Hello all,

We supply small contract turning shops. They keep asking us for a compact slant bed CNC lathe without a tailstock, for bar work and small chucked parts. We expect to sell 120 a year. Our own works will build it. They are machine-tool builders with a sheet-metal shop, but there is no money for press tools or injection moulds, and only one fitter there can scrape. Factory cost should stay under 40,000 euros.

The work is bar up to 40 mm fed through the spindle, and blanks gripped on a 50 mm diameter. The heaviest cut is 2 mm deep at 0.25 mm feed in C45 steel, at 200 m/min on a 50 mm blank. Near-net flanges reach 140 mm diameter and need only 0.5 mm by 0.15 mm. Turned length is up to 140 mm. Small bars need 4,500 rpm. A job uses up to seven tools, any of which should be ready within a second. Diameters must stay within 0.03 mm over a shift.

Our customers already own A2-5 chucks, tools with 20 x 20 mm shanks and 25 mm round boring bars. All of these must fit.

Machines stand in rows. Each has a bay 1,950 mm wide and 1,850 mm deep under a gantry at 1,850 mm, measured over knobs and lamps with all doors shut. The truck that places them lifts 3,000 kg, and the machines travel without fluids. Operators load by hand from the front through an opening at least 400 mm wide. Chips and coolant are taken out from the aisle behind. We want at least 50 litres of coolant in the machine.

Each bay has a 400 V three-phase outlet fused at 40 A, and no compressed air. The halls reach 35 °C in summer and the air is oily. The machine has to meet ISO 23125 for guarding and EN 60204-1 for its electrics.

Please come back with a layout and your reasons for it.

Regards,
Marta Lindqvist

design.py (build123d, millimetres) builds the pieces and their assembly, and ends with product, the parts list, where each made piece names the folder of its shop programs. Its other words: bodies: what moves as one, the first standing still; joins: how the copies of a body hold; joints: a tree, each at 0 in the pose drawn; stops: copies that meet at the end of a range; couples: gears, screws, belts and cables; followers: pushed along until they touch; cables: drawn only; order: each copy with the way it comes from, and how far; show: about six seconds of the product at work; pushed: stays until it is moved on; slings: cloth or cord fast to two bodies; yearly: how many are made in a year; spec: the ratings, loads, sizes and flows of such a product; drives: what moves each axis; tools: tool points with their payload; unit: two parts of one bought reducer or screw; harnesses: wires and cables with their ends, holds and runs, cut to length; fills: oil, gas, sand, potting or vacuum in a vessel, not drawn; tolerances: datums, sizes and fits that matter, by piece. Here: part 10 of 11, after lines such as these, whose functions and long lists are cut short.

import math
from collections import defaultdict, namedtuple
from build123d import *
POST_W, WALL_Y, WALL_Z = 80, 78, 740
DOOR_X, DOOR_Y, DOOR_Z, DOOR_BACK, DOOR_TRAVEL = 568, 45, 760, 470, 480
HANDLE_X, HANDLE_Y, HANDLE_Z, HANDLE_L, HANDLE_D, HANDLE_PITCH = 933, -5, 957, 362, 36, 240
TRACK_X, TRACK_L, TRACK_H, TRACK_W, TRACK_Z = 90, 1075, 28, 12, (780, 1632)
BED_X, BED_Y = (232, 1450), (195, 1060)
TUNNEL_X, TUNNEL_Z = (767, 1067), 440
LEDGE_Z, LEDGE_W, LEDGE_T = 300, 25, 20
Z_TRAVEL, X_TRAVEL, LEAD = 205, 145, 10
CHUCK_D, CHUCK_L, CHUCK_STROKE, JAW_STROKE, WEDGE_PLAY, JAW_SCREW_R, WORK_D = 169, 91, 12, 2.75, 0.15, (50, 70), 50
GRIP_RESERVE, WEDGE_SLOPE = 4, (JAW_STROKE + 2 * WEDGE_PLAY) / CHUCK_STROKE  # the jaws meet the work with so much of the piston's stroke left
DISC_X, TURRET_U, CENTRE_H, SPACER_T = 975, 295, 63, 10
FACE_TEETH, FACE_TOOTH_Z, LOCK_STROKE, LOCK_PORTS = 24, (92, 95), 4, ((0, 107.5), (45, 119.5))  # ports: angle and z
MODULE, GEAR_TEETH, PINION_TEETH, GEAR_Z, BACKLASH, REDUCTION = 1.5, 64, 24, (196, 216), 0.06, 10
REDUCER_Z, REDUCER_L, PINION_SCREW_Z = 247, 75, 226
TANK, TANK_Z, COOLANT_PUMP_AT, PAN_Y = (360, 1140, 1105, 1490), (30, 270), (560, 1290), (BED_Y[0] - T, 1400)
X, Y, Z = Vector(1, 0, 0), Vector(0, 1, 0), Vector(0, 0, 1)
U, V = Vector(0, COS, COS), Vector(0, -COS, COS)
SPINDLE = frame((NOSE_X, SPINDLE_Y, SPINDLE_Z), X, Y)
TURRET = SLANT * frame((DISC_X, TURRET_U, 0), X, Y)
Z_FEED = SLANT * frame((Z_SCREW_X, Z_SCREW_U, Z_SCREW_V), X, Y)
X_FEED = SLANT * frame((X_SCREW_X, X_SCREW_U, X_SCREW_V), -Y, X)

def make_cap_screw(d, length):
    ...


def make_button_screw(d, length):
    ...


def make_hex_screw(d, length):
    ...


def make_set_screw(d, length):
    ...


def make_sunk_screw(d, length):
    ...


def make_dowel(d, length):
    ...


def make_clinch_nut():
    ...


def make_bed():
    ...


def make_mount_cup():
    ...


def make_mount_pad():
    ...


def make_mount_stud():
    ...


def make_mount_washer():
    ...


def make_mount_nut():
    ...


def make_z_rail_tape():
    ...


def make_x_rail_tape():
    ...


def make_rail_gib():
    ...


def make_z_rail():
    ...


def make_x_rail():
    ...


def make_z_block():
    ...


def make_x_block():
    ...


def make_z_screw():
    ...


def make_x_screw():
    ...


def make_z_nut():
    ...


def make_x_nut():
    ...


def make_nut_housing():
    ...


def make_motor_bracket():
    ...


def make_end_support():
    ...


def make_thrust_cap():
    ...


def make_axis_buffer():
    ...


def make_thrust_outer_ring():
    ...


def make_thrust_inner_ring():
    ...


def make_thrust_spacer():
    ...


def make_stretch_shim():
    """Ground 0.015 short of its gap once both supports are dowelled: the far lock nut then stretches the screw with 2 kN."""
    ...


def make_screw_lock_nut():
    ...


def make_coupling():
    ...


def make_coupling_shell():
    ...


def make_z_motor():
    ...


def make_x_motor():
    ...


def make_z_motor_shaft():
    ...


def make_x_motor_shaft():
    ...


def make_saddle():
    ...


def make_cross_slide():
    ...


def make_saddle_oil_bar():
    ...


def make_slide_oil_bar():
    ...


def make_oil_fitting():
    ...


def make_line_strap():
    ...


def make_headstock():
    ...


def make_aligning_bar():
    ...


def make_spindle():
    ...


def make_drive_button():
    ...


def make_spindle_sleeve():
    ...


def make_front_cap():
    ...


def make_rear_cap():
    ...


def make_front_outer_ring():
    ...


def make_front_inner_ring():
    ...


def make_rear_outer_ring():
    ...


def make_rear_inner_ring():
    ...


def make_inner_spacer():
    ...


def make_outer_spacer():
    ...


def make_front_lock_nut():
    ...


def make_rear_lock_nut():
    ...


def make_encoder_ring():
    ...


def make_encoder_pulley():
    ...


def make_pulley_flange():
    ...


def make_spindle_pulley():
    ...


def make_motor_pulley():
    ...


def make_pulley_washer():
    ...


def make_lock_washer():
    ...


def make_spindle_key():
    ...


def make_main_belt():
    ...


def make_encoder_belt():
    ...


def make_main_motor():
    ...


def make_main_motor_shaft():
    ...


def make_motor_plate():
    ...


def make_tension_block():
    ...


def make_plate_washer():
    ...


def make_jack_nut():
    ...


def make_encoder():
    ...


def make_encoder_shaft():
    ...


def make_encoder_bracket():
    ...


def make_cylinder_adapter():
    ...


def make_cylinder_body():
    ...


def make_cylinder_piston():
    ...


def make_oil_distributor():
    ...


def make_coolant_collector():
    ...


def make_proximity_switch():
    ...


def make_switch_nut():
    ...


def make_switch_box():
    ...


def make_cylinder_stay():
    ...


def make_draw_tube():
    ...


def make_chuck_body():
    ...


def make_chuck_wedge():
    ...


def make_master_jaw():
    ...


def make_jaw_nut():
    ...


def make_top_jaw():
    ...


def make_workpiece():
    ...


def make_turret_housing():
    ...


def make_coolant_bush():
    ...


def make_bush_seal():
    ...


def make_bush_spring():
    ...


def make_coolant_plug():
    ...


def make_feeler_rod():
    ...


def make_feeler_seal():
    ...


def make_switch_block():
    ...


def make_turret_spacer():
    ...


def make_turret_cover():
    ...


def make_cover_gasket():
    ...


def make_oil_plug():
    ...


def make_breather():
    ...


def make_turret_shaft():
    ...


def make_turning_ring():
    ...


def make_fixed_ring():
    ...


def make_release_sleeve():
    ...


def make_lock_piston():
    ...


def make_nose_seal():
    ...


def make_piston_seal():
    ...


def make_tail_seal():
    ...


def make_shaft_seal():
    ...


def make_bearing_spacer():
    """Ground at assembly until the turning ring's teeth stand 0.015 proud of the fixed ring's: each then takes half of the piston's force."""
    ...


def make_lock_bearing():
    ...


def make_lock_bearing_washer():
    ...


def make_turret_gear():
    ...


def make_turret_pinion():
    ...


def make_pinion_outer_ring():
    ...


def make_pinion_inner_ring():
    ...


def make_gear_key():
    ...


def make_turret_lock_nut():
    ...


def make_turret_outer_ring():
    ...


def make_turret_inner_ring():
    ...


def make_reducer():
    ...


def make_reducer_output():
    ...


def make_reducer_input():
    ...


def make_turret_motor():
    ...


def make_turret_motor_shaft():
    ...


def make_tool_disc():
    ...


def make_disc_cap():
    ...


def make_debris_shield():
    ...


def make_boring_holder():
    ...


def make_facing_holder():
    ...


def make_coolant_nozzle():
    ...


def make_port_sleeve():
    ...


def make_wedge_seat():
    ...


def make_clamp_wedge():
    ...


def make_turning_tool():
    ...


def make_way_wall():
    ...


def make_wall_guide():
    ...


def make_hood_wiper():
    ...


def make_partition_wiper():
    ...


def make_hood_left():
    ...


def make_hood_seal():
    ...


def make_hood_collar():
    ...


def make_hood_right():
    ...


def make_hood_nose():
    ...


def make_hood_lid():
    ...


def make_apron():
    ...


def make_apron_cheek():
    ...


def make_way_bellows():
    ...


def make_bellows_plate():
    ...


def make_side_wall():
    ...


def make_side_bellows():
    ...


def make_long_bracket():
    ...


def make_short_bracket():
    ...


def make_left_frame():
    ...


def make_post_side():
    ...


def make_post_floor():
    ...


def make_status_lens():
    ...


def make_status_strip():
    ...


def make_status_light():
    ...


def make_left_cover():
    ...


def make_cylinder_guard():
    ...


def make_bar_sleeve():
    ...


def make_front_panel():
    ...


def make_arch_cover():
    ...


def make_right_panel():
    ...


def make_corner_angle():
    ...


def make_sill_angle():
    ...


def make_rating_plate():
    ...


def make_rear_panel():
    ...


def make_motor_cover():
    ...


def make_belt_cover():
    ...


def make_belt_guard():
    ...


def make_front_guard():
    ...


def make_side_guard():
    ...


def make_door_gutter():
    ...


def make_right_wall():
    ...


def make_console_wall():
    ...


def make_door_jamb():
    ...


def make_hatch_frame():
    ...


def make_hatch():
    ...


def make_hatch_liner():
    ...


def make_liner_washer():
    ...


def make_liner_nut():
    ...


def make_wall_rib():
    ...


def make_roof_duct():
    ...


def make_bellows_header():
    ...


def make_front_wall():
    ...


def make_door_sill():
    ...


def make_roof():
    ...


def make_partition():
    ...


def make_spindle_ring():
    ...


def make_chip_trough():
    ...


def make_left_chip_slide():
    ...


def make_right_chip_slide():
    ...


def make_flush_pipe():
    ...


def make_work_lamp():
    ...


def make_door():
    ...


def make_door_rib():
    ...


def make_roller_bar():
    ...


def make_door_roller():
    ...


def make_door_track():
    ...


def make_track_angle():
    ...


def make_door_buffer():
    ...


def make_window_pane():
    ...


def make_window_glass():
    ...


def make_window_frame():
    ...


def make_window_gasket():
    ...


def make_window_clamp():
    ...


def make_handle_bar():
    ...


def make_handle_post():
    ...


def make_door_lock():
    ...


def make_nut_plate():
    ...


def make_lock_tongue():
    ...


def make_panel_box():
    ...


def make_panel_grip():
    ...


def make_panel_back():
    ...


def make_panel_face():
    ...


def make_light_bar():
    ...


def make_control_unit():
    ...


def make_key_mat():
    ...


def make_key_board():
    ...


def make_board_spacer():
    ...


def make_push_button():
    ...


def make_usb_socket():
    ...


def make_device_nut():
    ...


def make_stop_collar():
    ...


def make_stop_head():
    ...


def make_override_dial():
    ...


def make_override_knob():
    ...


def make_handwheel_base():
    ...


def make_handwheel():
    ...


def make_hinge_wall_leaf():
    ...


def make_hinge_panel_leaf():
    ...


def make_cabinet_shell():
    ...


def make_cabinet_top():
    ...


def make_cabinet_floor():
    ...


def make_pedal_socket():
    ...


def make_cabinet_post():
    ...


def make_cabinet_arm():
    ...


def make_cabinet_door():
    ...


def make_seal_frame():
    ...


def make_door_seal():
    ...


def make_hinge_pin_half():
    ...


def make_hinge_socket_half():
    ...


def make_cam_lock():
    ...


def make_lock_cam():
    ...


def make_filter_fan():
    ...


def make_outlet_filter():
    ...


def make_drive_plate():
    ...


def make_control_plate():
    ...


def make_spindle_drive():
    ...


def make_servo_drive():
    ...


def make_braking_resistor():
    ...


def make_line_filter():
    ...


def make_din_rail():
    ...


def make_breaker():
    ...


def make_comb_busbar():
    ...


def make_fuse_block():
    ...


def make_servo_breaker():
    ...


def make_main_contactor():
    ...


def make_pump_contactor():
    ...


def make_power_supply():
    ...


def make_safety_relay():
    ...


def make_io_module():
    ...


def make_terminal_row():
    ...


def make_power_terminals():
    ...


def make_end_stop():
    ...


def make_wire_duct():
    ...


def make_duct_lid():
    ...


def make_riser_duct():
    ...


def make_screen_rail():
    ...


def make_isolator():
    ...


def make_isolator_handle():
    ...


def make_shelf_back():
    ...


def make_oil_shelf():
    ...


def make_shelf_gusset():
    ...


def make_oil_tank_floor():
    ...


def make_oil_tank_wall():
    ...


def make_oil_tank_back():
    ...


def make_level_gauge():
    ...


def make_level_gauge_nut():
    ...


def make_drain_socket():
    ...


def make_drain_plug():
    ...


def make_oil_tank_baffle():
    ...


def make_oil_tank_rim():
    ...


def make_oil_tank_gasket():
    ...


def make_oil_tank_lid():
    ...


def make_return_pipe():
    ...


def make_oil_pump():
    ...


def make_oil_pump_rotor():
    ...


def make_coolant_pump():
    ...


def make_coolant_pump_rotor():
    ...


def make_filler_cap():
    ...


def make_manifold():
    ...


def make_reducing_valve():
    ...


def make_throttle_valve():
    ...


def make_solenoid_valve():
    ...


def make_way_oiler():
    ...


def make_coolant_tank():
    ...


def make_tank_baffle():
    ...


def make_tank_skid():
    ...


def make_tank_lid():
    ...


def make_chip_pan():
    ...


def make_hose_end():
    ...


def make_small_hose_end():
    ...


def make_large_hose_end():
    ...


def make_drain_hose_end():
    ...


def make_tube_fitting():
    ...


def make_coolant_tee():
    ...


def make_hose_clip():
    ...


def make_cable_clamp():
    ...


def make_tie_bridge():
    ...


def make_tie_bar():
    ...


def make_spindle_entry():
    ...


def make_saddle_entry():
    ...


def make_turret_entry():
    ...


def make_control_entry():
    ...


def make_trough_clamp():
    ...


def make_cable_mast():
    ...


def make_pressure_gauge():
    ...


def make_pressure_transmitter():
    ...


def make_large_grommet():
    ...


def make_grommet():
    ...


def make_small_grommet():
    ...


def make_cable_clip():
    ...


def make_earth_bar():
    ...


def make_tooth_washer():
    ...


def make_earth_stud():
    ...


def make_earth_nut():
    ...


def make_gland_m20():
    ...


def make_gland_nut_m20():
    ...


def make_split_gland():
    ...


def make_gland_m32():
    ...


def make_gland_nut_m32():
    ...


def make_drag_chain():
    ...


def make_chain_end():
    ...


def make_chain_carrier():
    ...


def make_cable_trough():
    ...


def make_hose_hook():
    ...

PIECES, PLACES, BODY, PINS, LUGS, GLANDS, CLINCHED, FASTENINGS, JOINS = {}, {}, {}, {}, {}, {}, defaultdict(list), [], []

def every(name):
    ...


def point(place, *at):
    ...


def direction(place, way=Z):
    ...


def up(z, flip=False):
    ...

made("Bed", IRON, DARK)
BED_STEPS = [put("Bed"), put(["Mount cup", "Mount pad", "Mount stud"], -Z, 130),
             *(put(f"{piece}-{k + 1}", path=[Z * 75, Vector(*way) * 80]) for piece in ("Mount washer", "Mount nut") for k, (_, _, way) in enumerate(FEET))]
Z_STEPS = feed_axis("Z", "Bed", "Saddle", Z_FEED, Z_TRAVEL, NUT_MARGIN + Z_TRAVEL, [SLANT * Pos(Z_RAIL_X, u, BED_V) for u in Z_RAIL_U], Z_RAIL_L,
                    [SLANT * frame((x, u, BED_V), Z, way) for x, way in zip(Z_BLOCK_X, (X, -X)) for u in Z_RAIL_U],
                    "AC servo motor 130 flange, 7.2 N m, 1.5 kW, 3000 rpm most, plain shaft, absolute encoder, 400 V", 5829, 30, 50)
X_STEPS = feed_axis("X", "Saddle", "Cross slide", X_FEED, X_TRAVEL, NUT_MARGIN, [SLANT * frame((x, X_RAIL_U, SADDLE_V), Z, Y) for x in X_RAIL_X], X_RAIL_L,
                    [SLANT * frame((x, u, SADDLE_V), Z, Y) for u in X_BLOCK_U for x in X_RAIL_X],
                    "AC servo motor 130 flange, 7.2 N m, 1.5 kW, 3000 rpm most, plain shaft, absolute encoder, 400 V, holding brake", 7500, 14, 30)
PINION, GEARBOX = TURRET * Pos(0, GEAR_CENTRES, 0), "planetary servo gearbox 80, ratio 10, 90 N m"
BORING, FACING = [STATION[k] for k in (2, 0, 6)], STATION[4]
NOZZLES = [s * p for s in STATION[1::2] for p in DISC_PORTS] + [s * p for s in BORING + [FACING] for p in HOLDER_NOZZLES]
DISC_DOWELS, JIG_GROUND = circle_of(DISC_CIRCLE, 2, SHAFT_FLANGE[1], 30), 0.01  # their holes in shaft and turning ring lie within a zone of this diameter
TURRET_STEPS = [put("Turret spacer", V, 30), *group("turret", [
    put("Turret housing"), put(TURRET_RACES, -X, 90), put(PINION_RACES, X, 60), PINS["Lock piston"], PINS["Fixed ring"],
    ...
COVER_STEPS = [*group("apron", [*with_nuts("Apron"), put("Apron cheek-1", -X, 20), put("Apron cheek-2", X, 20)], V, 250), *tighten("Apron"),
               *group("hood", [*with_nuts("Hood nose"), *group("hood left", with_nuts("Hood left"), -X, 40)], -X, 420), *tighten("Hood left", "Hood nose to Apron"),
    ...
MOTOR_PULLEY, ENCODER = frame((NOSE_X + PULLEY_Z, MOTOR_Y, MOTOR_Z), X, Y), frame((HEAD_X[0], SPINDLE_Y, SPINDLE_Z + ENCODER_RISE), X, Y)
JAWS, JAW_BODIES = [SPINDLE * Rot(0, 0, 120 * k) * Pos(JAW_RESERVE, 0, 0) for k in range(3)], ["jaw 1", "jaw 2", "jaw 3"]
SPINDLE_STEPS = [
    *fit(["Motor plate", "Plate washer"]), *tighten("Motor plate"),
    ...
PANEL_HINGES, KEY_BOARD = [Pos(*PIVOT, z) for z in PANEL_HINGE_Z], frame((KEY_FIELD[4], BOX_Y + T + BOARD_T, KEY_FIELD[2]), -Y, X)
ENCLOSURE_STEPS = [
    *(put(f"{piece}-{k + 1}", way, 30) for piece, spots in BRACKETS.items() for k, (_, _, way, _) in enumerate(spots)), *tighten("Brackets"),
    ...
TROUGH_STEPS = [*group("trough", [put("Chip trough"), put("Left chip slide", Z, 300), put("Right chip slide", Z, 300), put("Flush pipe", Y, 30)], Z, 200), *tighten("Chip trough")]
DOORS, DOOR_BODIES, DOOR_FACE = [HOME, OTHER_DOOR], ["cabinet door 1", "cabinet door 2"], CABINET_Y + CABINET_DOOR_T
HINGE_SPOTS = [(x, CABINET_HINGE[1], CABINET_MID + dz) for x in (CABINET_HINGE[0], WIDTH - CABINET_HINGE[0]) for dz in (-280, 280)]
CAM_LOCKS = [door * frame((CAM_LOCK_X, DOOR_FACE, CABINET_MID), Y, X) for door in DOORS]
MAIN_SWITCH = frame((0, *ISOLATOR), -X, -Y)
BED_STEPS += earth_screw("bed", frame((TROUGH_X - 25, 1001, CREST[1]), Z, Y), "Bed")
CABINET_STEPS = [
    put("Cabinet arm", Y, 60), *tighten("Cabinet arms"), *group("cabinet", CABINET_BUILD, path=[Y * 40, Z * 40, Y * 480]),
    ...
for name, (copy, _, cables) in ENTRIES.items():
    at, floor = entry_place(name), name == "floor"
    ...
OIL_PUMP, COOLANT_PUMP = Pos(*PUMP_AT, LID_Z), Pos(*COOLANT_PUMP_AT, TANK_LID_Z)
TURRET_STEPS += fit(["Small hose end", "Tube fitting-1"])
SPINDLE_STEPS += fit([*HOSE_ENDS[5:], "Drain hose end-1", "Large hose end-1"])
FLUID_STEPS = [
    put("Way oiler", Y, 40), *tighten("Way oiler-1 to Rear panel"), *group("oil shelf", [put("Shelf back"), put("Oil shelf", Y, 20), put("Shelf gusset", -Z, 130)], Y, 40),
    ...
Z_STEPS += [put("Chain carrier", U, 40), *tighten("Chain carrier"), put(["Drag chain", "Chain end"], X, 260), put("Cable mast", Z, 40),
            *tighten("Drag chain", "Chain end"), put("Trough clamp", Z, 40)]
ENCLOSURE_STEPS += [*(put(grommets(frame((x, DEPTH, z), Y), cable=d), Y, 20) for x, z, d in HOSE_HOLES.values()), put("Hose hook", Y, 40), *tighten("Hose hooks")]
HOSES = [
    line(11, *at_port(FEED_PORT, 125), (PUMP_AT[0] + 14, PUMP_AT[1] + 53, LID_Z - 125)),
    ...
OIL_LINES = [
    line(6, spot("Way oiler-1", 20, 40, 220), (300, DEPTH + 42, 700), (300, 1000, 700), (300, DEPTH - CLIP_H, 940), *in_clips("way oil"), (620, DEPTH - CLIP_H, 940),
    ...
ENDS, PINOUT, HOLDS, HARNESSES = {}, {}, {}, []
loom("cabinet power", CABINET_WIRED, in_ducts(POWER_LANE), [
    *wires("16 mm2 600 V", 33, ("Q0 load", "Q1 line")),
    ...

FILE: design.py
def copies(name, piece):
    return [place * piece for place in PLACES[name]]


if __name__ == "__main__":
    assembly = Compound(children=[
        *copies("Bed", make_bed()),  # Bed
        *copies("Mount cup", make_mount_cup()),  # Mount cup
        *copies("Mount pad", make_mount_pad()),  # Mount pad
        *copies("Mount stud", make_mount_stud()),  # Mount stud
        *copies("Mount washer", make_mount_washer()),  # Mount washer
        *copies("Mount nut", make_mount_nut()),  # Mount nut
        *copies("Saddle", make_saddle()),  # Saddle
        *copies("Cross slide", make_cross_slide()),  # Cross slide
        *copies("Line strap", make_line_strap()),  # Line strap
        *copies("Button screw M5x12", make_button_screw(5, 12)),  # Button screw M5x12
        *copies("Z rail", make_z_rail()),  # Z rail
        *copies("Z block", make_z_block()),  # Z block
        *copies("Z screw", make_z_screw()),  # Z screw
        *copies("Z nut", make_z_nut()),  # Z nut
        *copies("Nut housing", make_nut_housing()),  # Nut housing
        *copies("Motor bracket", make_motor_bracket()),  # Motor bracket
        *copies("End support", make_end_support()),  # End support
        *copies("Stretch shim", make_stretch_shim()),  # Stretch shim
        *copies("Thrust cap", make_thrust_cap()),  # Thrust cap
        *copies("Axis buffer", make_axis_buffer()),  # Axis buffer
        *copies("Thrust outer ring", make_thrust_outer_ring()),  # Thrust outer ring
        *copies("Thrust inner ring", make_thrust_inner_ring()),  # Thrust inner ring
        *copies("Thrust spacer", make_thrust_spacer()),  # Thrust spacer
        *copies("Screw lock nut", make_screw_lock_nut()),  # Screw lock nut
        *copies("Coupling", make_coupling()),  # Coupling
        *copies("Coupling shell", make_coupling_shell()),  # Coupling shell
        *copies("Z motor", make_z_motor()),  # Z motor
        *copies("Z motor shaft", make_z_motor_shaft()),  # Z motor shaft
        *copies("Cap screw M6x20", make_cap_screw(6, 20)),  # Cap screw M6x20
        *copies("Oil fitting", make_oil_fitting()),  # Oil fitting
        *copies("Z rail tape", make_z_rail_tape()),  # Z rail tape
        *copies("Cap screw M8x30", make_cap_screw(8, 30)),  # Cap screw M8x30
        *copies("Rail gib", make_rail_gib()),  # Rail gib
        *copies("Cap screw M5x16", make_cap_screw(5, 16)),  # Cap screw M5x16
        *copies("Cap screw M8x40", make_cap_screw(8, 40)),  # Cap screw M8x40
        *copies("Cap screw M8x25", make_cap_screw(8, 25)),  # Cap screw M8x25
        *copies("Cap screw M10x40", make_cap_screw(10, 40)),  # Cap screw M10x40
        *copies("Dowel 8x32", make_dowel(8, 32)),  # Dowel 8x32
        *copies("Cap screw M10x50", make_cap_screw(10, 50)),  # Cap screw M10x50
        *copies("X rail", make_x_rail()),  # X rail
        *copies("X block", make_x_block()),  # X block
        *copies("X screw", make_x_screw()),  # X screw
        *copies("X nut", make_x_nut()),  # X nut
        *copies("X motor", make_x_motor()),  # X motor
        *copies("X motor shaft", make_x_motor_shaft()),  # X motor shaft
        *copies("X rail tape", make_x_rail_tape()),  # X rail tape
        *copies("Cap screw M10x30", make_cap_screw(10, 30)),  # Cap screw M10x30
        *copies("Saddle oil bar", make_saddle_oil_bar()),  # Saddle oil bar
        *copies("Cap screw M5x25", make_cap_screw(5, 25)),  # Cap screw M5x25
        *copies("Slide oil bar", make_slide_oil_bar()),  # Slide oil bar
        *copies("Turret housing", make_turret_housing()),  # Turret housing
        *copies("Turret spacer", make_turret_spacer()),  # Turret spacer
        *copies("Turret cover", make_turret_cover()),  # Turret cover
        *copies("Fixed ring", make_fixed_ring()),  # Fixed ring
        *copies("Release sleeve", make_release_sleeve()),  # Release sleeve
        *copies("Lock piston", make_lock_piston()),  # Lock piston
        *copies("Feeler rod", make_feeler_rod()),  # Feeler rod
        *copies("Feeler seal", make_feeler_seal()),  # Feeler seal
        *copies("Switch block", make_switch_block()),  # Switch block
        *copies("Cover gasket", make_cover_gasket()),  # Cover gasket
        *copies("Oil plug", make_oil_plug()),  # Oil plug
        *copies("Breather", make_breather()),  # Breather
        *copies("Coolant bush", make_coolant_bush()),  # Coolant bush
        *copies("Bush seal", make_bush_seal()),  # Bush seal
        *copies("Bush spring", make_bush_spring()),  # Bush spring
        *copies("Coolant plug", make_coolant_plug()),  # Coolant plug
        *copies("Nose seal", make_nose_seal()),  # Nose seal
        *copies("Piston seal", make_piston_seal()),  # Piston seal
        *copies("Tail seal", make_tail_seal()),  # Tail seal
        *copies("Shaft seal", make_shaft_seal()),  # Shaft seal
        *copies("Bearing spacer", make_bearing_spacer()),  # Bearing spacer
        *copies("Turret shaft", make_turret_shaft()),  # Turret shaft
        *copies("Turning ring", make_turning_ring()),  # Turning ring
        *copies("Turret gear", make_turret_gear()),  # Turret gear
        *copies("Turret pinion", make_turret_pinion()),  # Turret pinion
        *copies("Pinion outer ring", make_pinion_outer_ring()),  # Pinion outer ring
        *copies("Pinion inner ring", make_pinion_inner_ring()),  # Pinion inner ring
        *copies("Turret outer ring", make_turret_outer_ring()),  # Turret outer ring
        *copies("Turret inner ring", make_turret_inner_ring()),  # Turret inner ring
        *copies("Lock bearing", make_lock_bearing()),  # Lock bearing
        *copies("Lock bearing washer", make_lock_bearing_washer()),  # Lock bearing washer
        *copies("Gear key", make_gear_key()),  # Gear key
        *copies("Turret lock nut", make_turret_lock_nut()),  # Turret lock nut
        *copies("Reducer", make_reducer()),  # Reducer
        *copies("Reducer output", make_reducer_output()),  # Reducer output
        *copies("Reducer input", make_reducer_input()),  # Reducer input
        *copies("Turret motor", make_turret_motor()),  # Turret motor
        *copies("Turret motor shaft", make_turret_motor_shaft()),  # Turret motor shaft
        *copies("Tool disc", make_tool_disc()),  # Tool disc
        *copies("Debris shield", make_debris_shield()),  # Debris shield
        *copies("Disc cap", make_disc_cap()),  # Disc cap
        *copies("Boring holder", make_boring_holder()),  # Boring holder
        *copies("Facing holder", make_facing_holder()),  # Facing holder
        *copies("Coolant nozzle", make_coolant_nozzle()),  # Coolant nozzle
        *copies("Sunk screw M6x10", make_sunk_screw(6, 10)),  # Sunk screw M6x10
        *copies("Port sleeve", make_port_sleeve()),  # Port sleeve
        *copies("Set screw M8x20", make_set_screw(8, 20)),  # Set screw M8x20
        *copies("Wedge seat", make_wedge_seat()),  # Wedge seat
        *copies("Clamp wedge", make_clamp_wedge()),  # Clamp wedge
        *copies("Turning tool", make_turning_tool()),  # Turning tool
        *copies("Dowel 8x20", make_dowel(8, 20)),  # Dowel 8x20
        *copies("Dowel 6x20", make_dowel(6, 20)),  # Dowel 6x20
        *copies("Dowel 10x50", make_dowel(10, 50)),  # Dowel 10x50
        *copies("Set screw M4x6", make_set_screw(4, 6)),  # Set screw M4x6
        *copies("Cap screw M12x60", make_cap_screw(12, 60)),  # Cap screw M12x60
        *copies("Cap screw M6x16", make_cap_screw(6, 16)),  # Cap screw M6x16
        *copies("Cap screw M8x50", make_cap_screw(8, 50)),  # Cap screw M8x50
        *copies("Cap screw M5x45", make_cap_screw(5, 45)),  # Cap screw M5x45
        *copies("Cap screw M5x12", make_cap_screw(5, 12)),  # Cap screw M5x12
        *copies("Cap screw M8x45", make_cap_screw(8, 45)),  # Cap screw M8x45
        *copies("Dowel 8x16", make_dowel(8, 16)),  # Dowel 8x16
        *copies("Cap screw M6x25", make_cap_screw(6, 25)),  # Cap screw M6x25
        *copies("Proximity switch", make_proximity_switch()),  # Proximity switch
        *copies("Switch nut", make_switch_nut()),  # Switch nut
        *copies("Switch box", make_switch_box()),  # Switch box
        *copies("Cap screw M4x25", make_cap_screw(4, 25)),  # Cap screw M4x25
        *copies("Hood left", make_hood_left()),  # Hood left
        *copies("Hood right", make_hood_right()),  # Hood right
        *copies("Hood nose", make_hood_nose()),  # Hood nose
        *copies("Hood lid", make_hood_lid()),  # Hood lid
        *copies("Apron", make_apron()),  # Apron
        *copies("Apron cheek", make_apron_cheek()),  # Apron cheek
        *copies("Hood seal", make_hood_seal()),  # Hood seal
        *copies("Hood collar", make_hood_collar()),  # Hood collar
        *copies("Way wall", make_way_wall()),  # Way wall
        *copies("Hood wiper", make_hood_wiper()),  # Hood wiper
        *copies("Way bellows", make_way_bellows()),  # Way bellows
        *copies("Side wall", make_side_wall()),  # Side wall
        *copies("Side bellows", make_side_bellows()),  # Side bellows
        *copies("Button screw M5x6", make_button_screw(5, 6)),  # Button screw M5x6
        *copies("Bellows plate", make_bellows_plate()),  # Bellows plate
        *copies("Button screw M6x12", make_button_screw(6, 12)),  # Button screw M6x12
        *copies("Clinch nut", make_clinch_nut()),  # Clinch nut
        *copies("Hard clinch nut", make_clinch_nut()),  # Hard clinch nut
        *copies("Button screw M5x8", make_button_screw(5, 8)),  # Button screw M5x8
        *copies("Button screw M5x10", make_button_screw(5, 10)),  # Button screw M5x10
        *copies("Headstock", make_headstock()),  # Headstock
        *copies("Spindle sleeve", make_spindle_sleeve()),  # Spindle sleeve
        *copies("Front cap", make_front_cap()),  # Front cap
        *copies("Rear cap", make_rear_cap()),  # Rear cap
        *copies("Outer spacer", make_outer_spacer()),  # Outer spacer
        *copies("Spindle", make_spindle()),  # Spindle
        *copies("Drive button", make_drive_button()),  # Drive button
        *copies("Inner spacer", make_inner_spacer()),  # Inner spacer
        *copies("Front outer ring", make_front_outer_ring()),  # Front outer ring
        *copies("Front inner ring", make_front_inner_ring()),  # Front inner ring
        *copies("Rear outer ring", make_rear_outer_ring()),  # Rear outer ring
        *copies("Rear inner ring", make_rear_inner_ring()),  # Rear inner ring
        *copies("Front lock nut", make_front_lock_nut()),  # Front lock nut
        *copies("Rear lock nut", make_rear_lock_nut()),  # Rear lock nut
        *copies("Spindle key", make_spindle_key()),  # Spindle key
        *copies("Encoder ring", make_encoder_ring()),  # Encoder ring
        *copies("Spindle pulley", make_spindle_pulley()),  # Spindle pulley
        *copies("Cylinder adapter", make_cylinder_adapter()),  # Cylinder adapter
        *copies("Set screw M6x10", make_set_screw(6, 10)),  # Set screw M6x10
        *copies("Cylinder body", make_cylinder_body()),  # Cylinder body
        *copies("Cylinder piston", make_cylinder_piston()),  # Cylinder piston
        *copies("Oil distributor", make_oil_distributor()),  # Oil distributor
        *copies("Cylinder stay", make_cylinder_stay()),  # Cylinder stay
        *copies("Coolant collector", make_coolant_collector()),  # Coolant collector
        *copies("Draw tube", make_draw_tube()),  # Draw tube
        *copies("Chuck body", make_chuck_body()),  # Chuck body
        *copies("Chuck wedge", make_chuck_wedge()),  # Chuck wedge
        *copies("Master jaw", make_master_jaw()),  # Master jaw
        *copies("Jaw nut", make_jaw_nut()),  # Jaw nut
        *copies("Top jaw", make_top_jaw()),  # Top jaw
        *copies("Workpiece", make_workpiece()),  # Workpiece
        *copies("Main motor", make_main_motor()),  # Main motor
        *copies("Main motor shaft", make_main_motor_shaft()),  # Main motor shaft
        *copies("Motor pulley", make_motor_pulley()),  # Motor pulley
        *copies("Pulley washer", make_pulley_washer()),  # Pulley washer
        *copies("Motor plate", make_motor_plate()),  # Motor plate
        *copies("Tension block", make_tension_block()),  # Tension block
        *copies("Main belt", make_main_belt()),  # Main belt
        *copies("Encoder", make_encoder()),  # Encoder
        *copies("Encoder shaft", make_encoder_shaft()),  # Encoder shaft
        *copies("Encoder bracket", make_encoder_bracket()),  # Encoder bracket
        *copies("Encoder pulley", make_encoder_pulley()),  # Encoder pulley
        *copies("Encoder belt", make_encoder_belt()),  # Encoder belt
        *copies("Pulley flange", make_pulley_flange()),  # Pulley flange
        *copies("Button screw M3x6", make_button_screw(3, 6)),  # Button screw M3x6
        *copies("Lock washer", make_lock_washer()),  # Lock washer
        *copies("Dowel 4x14", make_dowel(4, 14)),  # Dowel 4x14
        *copies("Cap screw M6x14", make_cap_screw(6, 14)),  # Cap screw M6x14
        *copies("Set screw M3x8", make_set_screw(3, 8)),  # Set screw M3x8
        *copies("Cap screw M16x80", make_cap_screw(16, 80)),  # Cap screw M16x80
        *copies("Dowel 12x32", make_dowel(12, 32)),  # Dowel 12x32
        *copies("Aligning bar", make_aligning_bar()),  # Aligning bar
        *copies("Jack nut", make_jack_nut()),  # Jack nut
        *copies("Hex screw M10x40", make_hex_screw(10, 40)),  # Hex screw M10x40
        *copies("Cap screw M5x60", make_cap_screw(5, 60)),  # Cap screw M5x60
        *copies("Cap screw M10x80", make_cap_screw(10, 80)),  # Cap screw M10x80
        *copies("Cap screw M10x90", make_cap_screw(10, 90)),  # Cap screw M10x90
        *copies("Cap screw M12x35", make_cap_screw(12, 35)),  # Cap screw M12x35
        *copies("Plate washer", make_plate_washer()),  # Plate washer
        *copies("Cap screw M12x45", make_cap_screw(12, 45)),  # Cap screw M12x45
        *copies("Hex screw M10x65", make_hex_screw(10, 65)),  # Hex screw M10x65
        *copies("Button screw M4x10", make_button_screw(4, 10)),  # Button screw M4x10
        *copies("Left frame", make_left_frame()),  # Left frame
        *copies("Left cover", make_left_cover()),  # Left cover
        *copies("Cylinder guard", make_cylinder_guard()),  # Cylinder guard
        *copies("Front panel", make_front_panel()),  # Front panel
        *copies("Right panel", make_right_panel()),  # Right panel
        *copies("Corner angle", make_corner_angle()),  # Corner angle
        *copies("Rear panel", make_rear_panel()),  # Rear panel
        *copies("Front wall", make_front_wall()),  # Front wall
        *copies("Roof", make_roof()),  # Roof
        *copies("Partition", make_partition()),  # Partition
        *copies("Chip trough", make_chip_trough()),  # Chip trough
        *copies("Left chip slide", make_left_chip_slide()),  # Left chip slide
        *copies("Right chip slide", make_right_chip_slide()),  # Right chip slide
        *copies("Track angle", make_track_angle()),  # Track angle
        *copies("Belt guard", make_belt_guard()),  # Belt guard
        *copies("Front guard", make_front_guard()),  # Front guard
        *copies("Side guard", make_side_guard()),  # Side guard
        *copies("Door gutter", make_door_gutter()),  # Door gutter
        *copies("Post side", make_post_side()),  # Post side
        *copies("Post floor", make_post_floor()),  # Post floor
        *copies("Door sill", make_door_sill()),  # Door sill
        *copies("Sill angle", make_sill_angle()),  # Sill angle
        *copies("Motor cover", make_motor_cover()),  # Motor cover
        *copies("Belt cover", make_belt_cover()),  # Belt cover
        *copies("Right wall", make_right_wall()),  # Right wall
        *copies("Console wall", make_console_wall()),  # Console wall
        *copies("Door jamb", make_door_jamb()),  # Door jamb
        *copies("Hatch", make_hatch()),  # Hatch
        *copies("Hatch liner", make_hatch_liner()),  # Hatch liner
        *copies("Wall rib", make_wall_rib()),  # Wall rib
        *copies("Roof duct", make_roof_duct()),  # Roof duct
        *copies("Bellows header", make_bellows_header()),  # Bellows header
        *copies("Hatch frame", make_hatch_frame()),  # Hatch frame
        *copies("Flush pipe", make_flush_pipe()),  # Flush pipe
        *copies("Hose clip", make_hose_clip()),  # Hose clip
        *copies("Arch cover", make_arch_cover()),  # Arch cover
        *copies("Rating plate", make_rating_plate()),  # Rating plate
        *copies("Bar sleeve", make_bar_sleeve()),  # Bar sleeve
        *copies("Wall guide", make_wall_guide()),  # Wall guide
        *copies("Partition wiper", make_partition_wiper()),  # Partition wiper
        *copies("Status lens", make_status_lens()),  # Status lens
        *copies("Status strip", make_status_strip()),  # Status strip
        *copies("Status light", make_status_light()),  # Status light
        *copies("Work lamp", make_work_lamp()),  # Work lamp
        *copies("Liner washer", make_liner_washer()),  # Liner washer
        *copies("Liner nut", make_liner_nut()),  # Liner nut
        *copies("Long bracket", make_long_bracket()),  # Long bracket
        *copies("Button screw M8x12", make_button_screw(8, 12)),  # Button screw M8x12
        *copies("Short bracket", make_short_bracket()),  # Short bracket
        *copies("Spindle ring", make_spindle_ring()),  # Spindle ring
        *copies("Cap screw M8x12", make_cap_screw(8, 12)),  # Cap screw M8x12
        *copies("Cap screw M4x20", make_cap_screw(4, 20)),  # Cap screw M4x20
        *copies("Cable clip", make_cable_clip()),  # Cable clip
        *copies("Door", make_door()),  # Door
        *copies("Door rib", make_door_rib()),  # Door rib
        *copies("Roller bar", make_roller_bar()),  # Roller bar
        *copies("Window frame", make_window_frame()),  # Window frame
        *copies("Window pane", make_window_pane()),  # Window pane
        *copies("Window glass", make_window_glass()),  # Window glass
        *copies("Window gasket", make_window_gasket()),  # Window gasket
        *copies("Nut plate", make_nut_plate()),  # Nut plate
        *copies("Window clamp", make_window_clamp()),  # Window clamp
        *copies("Handle bar", make_handle_bar()),  # Handle bar
        *copies("Handle post", make_handle_post()),  # Handle post
        *copies("Door roller", make_door_roller()),  # Door roller
        *copies("Door track", make_door_track()),  # Door track
        *copies("Door buffer", make_door_buffer()),  # Door buffer
        *copies("Door lock", make_door_lock()),  # Door lock
        *copies("Lock tongue", make_lock_tongue()),  # Lock tongue
        *copies("Cap screw M8x70", make_cap_screw(8, 70)),  # Cap screw M8x70
        *copies("Button screw M4x8", make_button_screw(4, 8)),  # Button screw M4x8
        *copies("Button screw M4x6", make_button_screw(4, 6)),  # Button screw M4x6
        *copies("Panel box", make_panel_box()),  # Panel box
        *copies("Panel grip", make_panel_grip()),  # Panel grip
        *copies("Panel back", make_panel_back()),  # Panel back
        *copies("Panel face", make_panel_face()),  # Panel face
        *copies("Key board", make_key_board()),  # Key board
        *copies("Key mat", make_key_mat()),  # Key mat
        *copies("Control unit", make_control_unit()),  # Control unit
        *copies("Light bar", make_light_bar()),  # Light bar
        *copies("Push button", make_push_button()),  # Push button
        *copies("USB socket", make_usb_socket()),  # USB socket
        *copies("Stop collar", make_stop_collar()),  # Stop collar
        *copies("Stop head", make_stop_head()),  # Stop head
        *copies("Override dial", make_override_dial()),  # Override dial
        *copies("Override knob", make_override_knob()),  # Override knob
        *copies("Handwheel base", make_handwheel_base()),  # Handwheel base
        *copies("Handwheel", make_handwheel()),  # Handwheel
        *copies("Hinge wall leaf", make_hinge_wall_leaf()),  # Hinge wall leaf
        *copies("Hinge panel leaf", make_hinge_panel_leaf()),  # Hinge panel leaf
        *copies("Device nut", make_device_nut()),  # Device nut
        *copies("Grommet", make_grommet()),  # Grommet
        *copies("Button screw M3x8", make_button_screw(3, 8)),  # Button screw M3x8
        *copies("Board spacer", make_board_spacer()),  # Board spacer
        *copies("Cabinet shell", make_cabinet_shell()),  # Cabinet shell
        *copies("Cabinet top", make_cabinet_top()),  # Cabinet top
        *copies("Cabinet floor", make_cabinet_floor()),  # Cabinet floor
        *copies("Cabinet post", make_cabinet_post()),  # Cabinet post
        *copies("Cabinet arm", make_cabinet_arm()),  # Cabinet arm
        *copies("Cabinet door", make_cabinet_door()),  # Cabinet door
        *copies("Seal frame", make_seal_frame()),  # Seal frame
        *copies("Door seal", make_door_seal()),  # Door seal
        *copies("Drive plate", make_drive_plate()),  # Drive plate
        *copies("Control plate", make_control_plate()),  # Control plate
        *copies("Hinge pin half", make_hinge_pin_half()),  # Hinge pin half
        *copies("Hinge socket half", make_hinge_socket_half()),  # Hinge socket half
        *copies("Cam lock", make_cam_lock()),  # Cam lock
        *copies("Lock cam", make_lock_cam()),  # Lock cam
        *copies("Filter fan", make_filter_fan()),  # Filter fan
        *copies("Outlet filter", make_outlet_filter()),  # Outlet filter
        *copies("Isolator", make_isolator()),  # Isolator
        *copies("Isolator handle", make_isolator_handle()),  # Isolator handle
        *copies("Spindle drive", make_spindle_drive()),  # Spindle drive
        *copies("Servo drive", make_servo_drive()),  # Servo drive
        *copies("Braking resistor", make_braking_resistor()),  # Braking resistor
        *copies("Line filter", make_line_filter()),  # Line filter
        *copies("Earth bar", make_earth_bar()),  # Earth bar
        *copies("Wire duct", make_wire_duct()),  # Wire duct
        *copies("DIN rail", make_din_rail()),  # DIN rail
        *copies("End stop", make_end_stop()),  # End stop
        *copies("Power terminals", make_power_terminals()),  # Power terminals
        *copies("Terminal row", make_terminal_row()),  # Terminal row
        *copies("Servo breaker", make_servo_breaker()),  # Servo breaker
        *copies("IO module", make_io_module()),  # IO module
        *copies("Safety relay", make_safety_relay()),  # Safety relay
        *copies("Power supply", make_power_supply()),  # Power supply
        *copies("Pump contactor", make_pump_contactor()),  # Pump contactor
        *copies("Main contactor", make_main_contactor()),  # Main contactor
        *copies("Breaker", make_breaker()),  # Breaker
        *copies("Button screw M6x8", make_button_screw(6, 8)),  # Button screw M6x8
        *copies("Tooth washer", make_tooth_washer()),  # Tooth washer
        *copies("Earth stud", make_earth_stud()),  # Earth stud
        *copies("Earth nut", make_earth_nut()),  # Earth nut
        *copies("Pedal socket", make_pedal_socket()),  # Pedal socket
        *copies("Shelf back", make_shelf_back()),  # Shelf back
        *copies("Oil shelf", make_oil_shelf()),  # Oil shelf
        *copies("Oil tank floor", make_oil_tank_floor()),  # Oil tank floor
        *copies("Oil tank rim", make_oil_tank_rim()),  # Oil tank rim
        *copies("Oil tank lid", make_oil_tank_lid()),  # Oil tank lid
        *copies("Tank lid", make_tank_lid()),  # Tank lid
        *copies("Shelf gusset", make_shelf_gusset()),  # Shelf gusset
        *copies("Oil tank wall", make_oil_tank_wall()),  # Oil tank wall
        *copies("Oil tank back", make_oil_tank_back()),  # Oil tank back
        *copies("Oil tank baffle", make_oil_tank_baffle()),  # Oil tank baffle
        *copies("Oil tank gasket", make_oil_tank_gasket()),  # Oil tank gasket
        *copies("Level gauge", make_level_gauge()),  # Level gauge
        *copies("Level gauge nut", make_level_gauge_nut()),  # Level gauge nut
        *copies("Drain socket", make_drain_socket()),  # Drain socket
        *copies("Drain plug", make_drain_plug()),  # Drain plug
        *copies("Pressure transmitter", make_pressure_transmitter()),  # Pressure transmitter
        *copies("Manifold", make_manifold()),  # Manifold
        *copies("Return pipe", make_return_pipe()),  # Return pipe
        *copies("Oil pump", make_oil_pump()),  # Oil pump
        *copies("Oil pump rotor", make_oil_pump_rotor()),  # Oil pump rotor
        *copies("Coolant pump", make_coolant_pump()),  # Coolant pump
        *copies("Coolant pump rotor", make_coolant_pump_rotor()),  # Coolant pump rotor
        *copies("Filler cap", make_filler_cap()),  # Filler cap
        *copies("Reducing valve", make_reducing_valve()),  # Reducing valve
        *copies("Throttle valve", make_throttle_valve()),  # Throttle valve
        *copies("Solenoid valve", make_solenoid_valve()),  # Solenoid valve
        *copies("Way oiler", make_way_oiler()),  # Way oiler
        *copies("Coolant tank", make_coolant_tank()),  # Coolant tank
        *copies("Tank baffle", make_tank_baffle()),  # Tank baffle
        *copies("Tank skid", make_tank_skid()),  # Tank skid
        *copies("Chip pan", make_chip_pan()),  # Chip pan
        *copies("Button screw M6x16", make_button_screw(6, 16)),  # Button screw M6x16
        *copies("Cap screw M8x20", make_cap_screw(8, 20)),  # Cap screw M8x20
        *copies("Cap screw M5x80", make_cap_screw(5, 80)),  # Cap screw M5x80
        *copies("Coolant tee", make_coolant_tee()),  # Coolant tee
        *copies("Tube fitting", make_tube_fitting()),  # Tube fitting
        *copies("Large hose end", make_large_hose_end()),  # Large hose end
        *copies("Drain hose end", make_drain_hose_end()),  # Drain hose end
        *copies("Hose end", make_hose_end()),  # Hose end
        *copies("Small hose end", make_small_hose_end()),  # Small hose end
        *copies("Set screw M6x6", make_set_screw(6, 6)),  # Set screw M6x6
        *copies("Pressure gauge", make_pressure_gauge()),  # Pressure gauge
        *copies("Drag chain", make_drag_chain()),  # Drag chain
        *copies("Chain end", make_chain_end()),  # Chain end
        *copies("Chain carrier", make_chain_carrier()),  # Chain carrier
        *copies("Cable trough", make_cable_trough()),  # Cable trough
        *copies("Hose hook", make_hose_hook()),  # Hose hook
        *copies("Tie bridge", make_tie_bridge()),  # Tie bridge
        *copies("Tie bar", make_tie_bar()),  # Tie bar
        *copies("Screen rail", make_screen_rail()),  # Screen rail
        *copies("Duct lid", make_duct_lid()),  # Duct lid
        *copies("Riser duct", make_riser_duct()),  # Riser duct
        *copies("Fuse block", make_fuse_block()),  # Fuse block
        *copies("Comb busbar", make_comb_busbar()),  # Comb busbar
        *copies("Gland M20", make_gland_m20()),  # Gland M20
        *copies("Gland nut M20", make_gland_nut_m20()),  # Gland nut M20
        *copies("Split gland", make_split_gland()),  # Split gland
        *copies("Gland M32", make_gland_m32()),  # Gland M32
        *copies("Gland nut M32", make_gland_nut_m32()),  # Gland nut M32
        *copies("Spindle entry", make_spindle_entry()),  # Spindle entry
        *copies("Saddle entry", make_saddle_entry()),  # Saddle entry
        *copies("Turret entry", make_turret_entry()),  # Turret entry
        *copies("Control entry", make_control_entry()),  # Control entry
        *copies("Cable mast", make_cable_mast()),  # Cable mast
        *copies("Trough clamp", make_trough_clamp()),  # Trough clamp
        *copies("Cable clamp", make_cable_clamp()),  # Cable clamp
        *copies("Small grommet", make_small_grommet()),  # Small grommet
        *copies("Large grommet", make_large_grommet()),  # Large grommet
    ])


def joint(name, kind, on, place, travel=None, way=Z, moves=None, **more):
    entry = {"name": name, "type": kind, "on": on, "moves": moves or name, "at": place.position, "axis": direction(place, way), **more}
    return {**entry, "range": travel} if travel else entry


def stop(name, at, first, second):
    return {"joint": name, "at": at, "between": [every(first)[0], every(second)[0]]}


CUTTING_FORCE = 2000
FEED_THRUST = [round(2 * math.pi * 0.9 * torque * 1000 / LEAD, -1) for torque in (7.16, 21.5)]
TURRET_RATIO = REDUCTION * GEAR_TEETH / PINION_TEETH
TURRET_TORQUE = [round(0.92 * torque * TURRET_RATIO) for torque in (2.39, 7.16)]
CHUCK_RANGE = [-GRIP_RESERVE, CHUCK_STROKE - GRIP_RESERVE]  # below 0 only without the work
WORKING_NOZZLE = min(NOZZLES, key=lambda ball: ball.position.dot(U))
SHOW_CUT = TURRET_U - 160 - WORK_D / 2 - 0.2

product = {
    "name": "Slant bed CNC lathe 160 x 160 with servo turret",
    "yearly": 120,
    "pieces": PIECES,
    "bodies": {body: [copy for copy in BODY if BODY[copy] == body] for body in dict.fromkeys(BODY.values())},
    "joins": JOINS,
    # The screws' supports and the turret are aligned and screwed down first; their dowel holes are then reamed through all the pieces at once.
    # The coupling's hard pieces have jig-ground dowel holes, which guide the reamer into housing and disc in a trial fit.
    "tolerances": {"together": [["Turret housing", "Turret spacer"], ["Turret housing", "Cross slide"], ["Turret spacer", "Cross slide"],
                                *([support, base] for support in ("Motor bracket", "End support") for base in ("Bed", "Saddle")),
                                ["Fixed ring", "Turret housing"], ["Turret shaft", "Tool disc"], ["Turning ring", "Tool disc"]],
                   **{piece: {"features": [{"at": [round(x, 2), round(y, 2), z + inward], "d": 8, "position": JIG_GROUND} for x, y, z in DISC_DOWELS]}
                      for piece, inward in (("Turret shaft", -5), ("Turning ring", 5))}},

    "joints": [
        joint("z axis", "slide", "frame", Z_FEED, [-Z_TRAVEL, 0], moves="saddle"),
        joint("x axis", "slide", "saddle", X_FEED, [-X_TRAVEL, 0], -Z, "cross slide"),
        joint("z screw", "hinge", "frame", Z_FEED),
        joint("x screw", "hinge", "saddle", X_FEED),
        joint("spindle", "hinge", "frame", SPINDLE),
        joint("main rotor", "hinge", "frame", MOTOR_PULLEY),
        joint("encoder", "hinge", "frame", ENCODER),
        joint("chuck", "slide", "spindle", SPINDLE, CHUCK_RANGE, moves="draw tube"),
        *(joint(name, "slide", "spindle", at * Pos(50, 0, 62), [WEDGE_SLOPE * end for end in CHUCK_RANGE], X) for name, at in zip(JAW_BODIES, JAWS)),
        joint("turret lock", "slide", "cross slide", TURRET * up(104), [0, LOCK_STROKE], moves="lock piston"),
        joint("turret", "hinge", "cross slide", TURRET * up(164), after={"turret lock": LOCK_STROKE}),
        joint("turret pinion", "hinge", "cross slide", PINION * up(REDUCER_Z)),
        joint("turret rotor", "hinge", "cross slide", PINION * up(REDUCER_Z + REDUCER_L)),
        joint("door", "slide", "frame", Pos(HANDLE_X, WALL_Y - 7.5, TRACK_Z[0]), [0, DOOR_TRAVEL], -X, holds_by="hand"),
        joint("panel", "hinge", "frame", PANEL_HINGES[0], [0, 90], holds_by=["Hinge wall leaf-1", "Hinge panel leaf-1"]),
        joint("stop button", "slide", "panel", PLACES["Stop head"][0], [0, 4], -Z, holds_by=["Stop collar-1", "Stop head-1"]),
        *(joint(name, "hinge", "panel", PLACES["Override knob"][k], [-135, 135], holds_by=[f"Override dial-{k + 1}", f"Override knob-{k + 1}"])
          for k, name in enumerate(("feed knob", "speed knob"))),
        joint("handwheel", "hinge", "panel", PLACES["Handwheel"][0], holds_by=["Handwheel base-1", "Handwheel-1"]),
        joint("main switch", "hinge", "frame", MAIN_SWITCH, [0, 90], holds_by=["Isolator-1", "Isolator handle-1"]),
        *(joint(DOOR_BODIES[k], "hinge", "frame", Pos(*HINGE_SPOTS[2 * k]), [0, 180], way, after={f"cam {k + 1}": 90}, lifts_off=True, holds_by="hand") for k, way in enumerate((Z, -Z))),
        *(joint(f"cam {k + 1}", "hinge", DOOR_BODIES[k], at, [0, 90], holds_by=[f"Cam lock-{k + 1}", f"Lock cam-{k + 1}"]) for k, at in enumerate(CAM_LOCKS)),
        joint("oil pump", "hinge", "frame", OIL_PUMP),
        joint("coolant pump", "hinge", "frame", COOLANT_PUMP),
        joint("chip pan", "slide", "frame", Pos(sum(TUNNEL_X) / 2, BED_Y[1], LEDGE_Z), [0, BED_Y[1] - PAN_Y[0]], Y, comes_out=True),
    ],
    "stops": [
        stop("door", 0, "Door", "Door jamb"), stop("door", DOOR_TRAVEL, "Door", "Door buffer"),
        stop("panel", 0, "Hinge panel leaf", "Hinge wall leaf"), stop("panel", 90, "Panel box", "Right wall"),
        *(stop("chuck", at, "Cylinder piston", "Cylinder body") for at in CHUCK_RANGE), stop("chip pan", 0, "Chip pan", "Front guard"),
        stop("turret lock", 0, "Lock piston", "Fixed ring"), stop("turret lock", LOCK_STROKE, "Lock piston", "Turret housing"),
        *(stop(name, at, f"Cabinet door-{k + 1}", "Cabinet shell") for k, name in enumerate(DOOR_BODIES) for at in (0, 180)),
    ],
    "couples": [
        {"follows": "z screw", "drive": "z axis", "ratio": -360 / LEAD, "between": ["Z screw-1", "Z nut-1"], "unit": True},
        {"follows": "x screw", "drive": "x axis", "ratio": 360 / LEAD, "between": ["X screw-1", "X nut-1"], "unit": True},
        {"follows": "main rotor", "drive": "spindle", "between": ["Motor pulley-1", "Spindle pulley-1"], "belt": "Main belt-1"},
        {"follows": "encoder", "drive": "spindle", "between": ["Encoder pulley-1", "Encoder ring-1"], "belt": "Encoder belt-1"},
        {"follows": "turret pinion", "drive": "turret", "ratio": -GEAR_TEETH / PINION_TEETH, "between": ["Turret pinion-1", "Turret gear-1"]},
        {"follows": "turret rotor", "drive": "turret pinion", "ratio": REDUCTION, "between": ["Reducer input-1", "Reducer output-1"], "unit": True},
    ],
    "followers": [{"joint": name, "between": [f"Master jaw-{k + 1}", "Chuck wedge-1"], "pushed": True} for k, name in enumerate(JAW_BODIES)],
    "slings": [["Way bellows-1", "saddle", "frame"], ["Side bellows-1", "saddle", "frame"]],
    # Supplies: mains 3 x 400 V, 23 kVA, to the isolator and the comb busbar on breakers 1 to 4. Breaker 1 (40 A), both main contactors in series, the line filter (42 A)
    #   and the power terminals (57 A) feed the spindle drive and, by the servo breaker (20 A) and terminal row 2, the three servo drives.
    #   Breakers 2 and 3 (4 and 2 A) feed the pumps' contactors, 4 (6 A) the 24 V 20 A supply; breaker 5 (16 A) feeds the fuse block, whose ten outlets have 4 A each.
    # The mains' earth goes to the earth bar, and on to both plates, the cabinet, its doors and the bed; each motor's cable has its own earth core. 0 V is earthed once.
    # Main motor (27 A) with its feedback, spindle encoder, braking resistor: spindle drive.
    # X (with its 24 V brake), turret and Z motors (5.4 A) with their encoders: servo drives 1, 2, 3.
    # Oil pump (1.9 A) with the main motor's fan, and coolant pump (1 A): pump contactors 1, 2. The cabinet's fan has its own fuse.
    # Work lamp, status light and the chuck's two switches: IO module 1. The turret's two switches, pedal socket, way oiler and pump contactors: IO module 2.
    # Chuck and turret valves (two coils of 0.5 A each), pump and chuck pressure: IO module 3.
    #   The spindle runs only while the chuck's pressure is that which the program asks for.
    # Control unit: its own 24 V cable, and the bus, which runs through the IO modules to the drives.
    # Stop button and door lock, two channels each on their own cables: safety relay. It lets the drives brake, then takes the torque off all four and drops both main
    #   contactors and the X brake; it frees the door once the spindle drive reports standstill.
    # Key board (5 V, I2C), buttons, dials, handwheel, USB socket and light bar: control unit.
    # Oil, 40 bar: pump, manifold, valves, chuck cylinder and turret lock; the cylinder's leak line, DN19, falls all the way back to the tank.
    # Coolant, 1.5 bar: pump, drag chain, turret housing, sprung bush, disc, the working station's two balls; a tee feeds the trough's flush pipe; the collector drains to the tank.
    # Way oil, 15 bar: oiler, drag chain, the saddle's metering bar, the cross slide's; from each to four blocks and a nut.
    "harnesses": HARNESSES,
    "cables": [*HOSES, *OIL_LINES],
    "drives": [
        {"joint": "z axis", "by": ["Z motor-1", "Z motor shaft-1"], "rated": FEED_THRUST[0], "peak": FEED_THRUST[1], "speed": 500, "brake": False},
        {"joint": "x axis", "by": ["X motor-1", "X motor shaft-1"], "rated": FEED_THRUST[0], "peak": FEED_THRUST[1], "speed": 500, "brake": True},
        {"joint": "spindle", "by": ["Main motor-1", "Main motor shaft-1"], "rated": 47, "peak": 70, "speed": 5000 * 6, "brake": False},
        {"joint": "turret", "by": ["Turret motor-1", "Turret motor shaft-1"], "rated": TURRET_TORQUE[0], "peak": TURRET_TORQUE[1], "speed": 3000 * 6 / TURRET_RATIO, "brake": False},
        {"joint": "chuck", "by": ["Cylinder body-1", "Cylinder piston-1"], "rated": 17000, "peak": 22000, "speed": 35, "brake": False},  # at 30 and 40 bar
        {"joint": "turret lock", "by": ["Turret housing-1", "Lock piston-1"], "rated": 29000, "peak": 29000, "speed": 26,
         "brake": False},  # locking; it releases with 8 kN
        {"joint": "oil pump", "by": ["Oil pump-1", "Oil pump rotor-1"], "rated": 5.1, "peak": 11, "speed": 1400 * 6, "brake": False},
        {"joint": "coolant pump", "by": ["Coolant pump-1", "Coolant pump rotor-1"], "rated": 1.2, "peak": 2.8, "speed": 2800 * 6, "brake": False},
    ],
    "tools": [{"on": "Tool disc-1", "at": point(FACING, 160, 0, 0), "payload_kg": 10}, {"on": "Chuck body-1", "at": point(SPINDLE, 0, 0, CHUCK_L + 80), "payload_kg": 25}],
    "fills": [{"in": "Oil tank wall-1", "of": "mineral oil", "litres": 10}, {"in": "Turret housing-1", "of": "mineral oil", "litres": 0.11},
              {"in": "Coolant tank-1", "of": "water", "litres": 60}],
    "order": [*BED_STEPS, *TROUGH_STEPS, *Z_STEPS, *X_STEPS, *TURRET_STEPS, *COVER_STEPS, *SPINDLE_STEPS, *ENCLOSURE_STEPS, *FLUID_STEPS, *CABINET_STEPS],
    "show": [
        {"move": {"door": DOOR_TRAVEL}, "seconds": 0.7},
        {"move": {"chuck": CHUCK_RANGE[1], "turret lock": LOCK_STROKE}, "seconds": 0.2},
        {"move": {"turret": -135}, "seconds": 0.7},
        {"move": {"chuck": 0, "turret lock": 0}, "seconds": 0.2},
        {"move": {"z axis": -145, "x axis": -SHOW_CUT, "spindle": 360}, "seconds": 1},
        {"move": {"z axis": -200, "spindle": 1800}, "seconds": 1.6, "steady": True},
        {"move": {"z axis": 0, "x axis": 0, "spindle": 2160}, "seconds": 0.9},
        {"move": {"door": 0, "panel": 45}, "seconds": 0.7},
        {"move": {"panel": 0}, "seconds": 0.5},
    ],
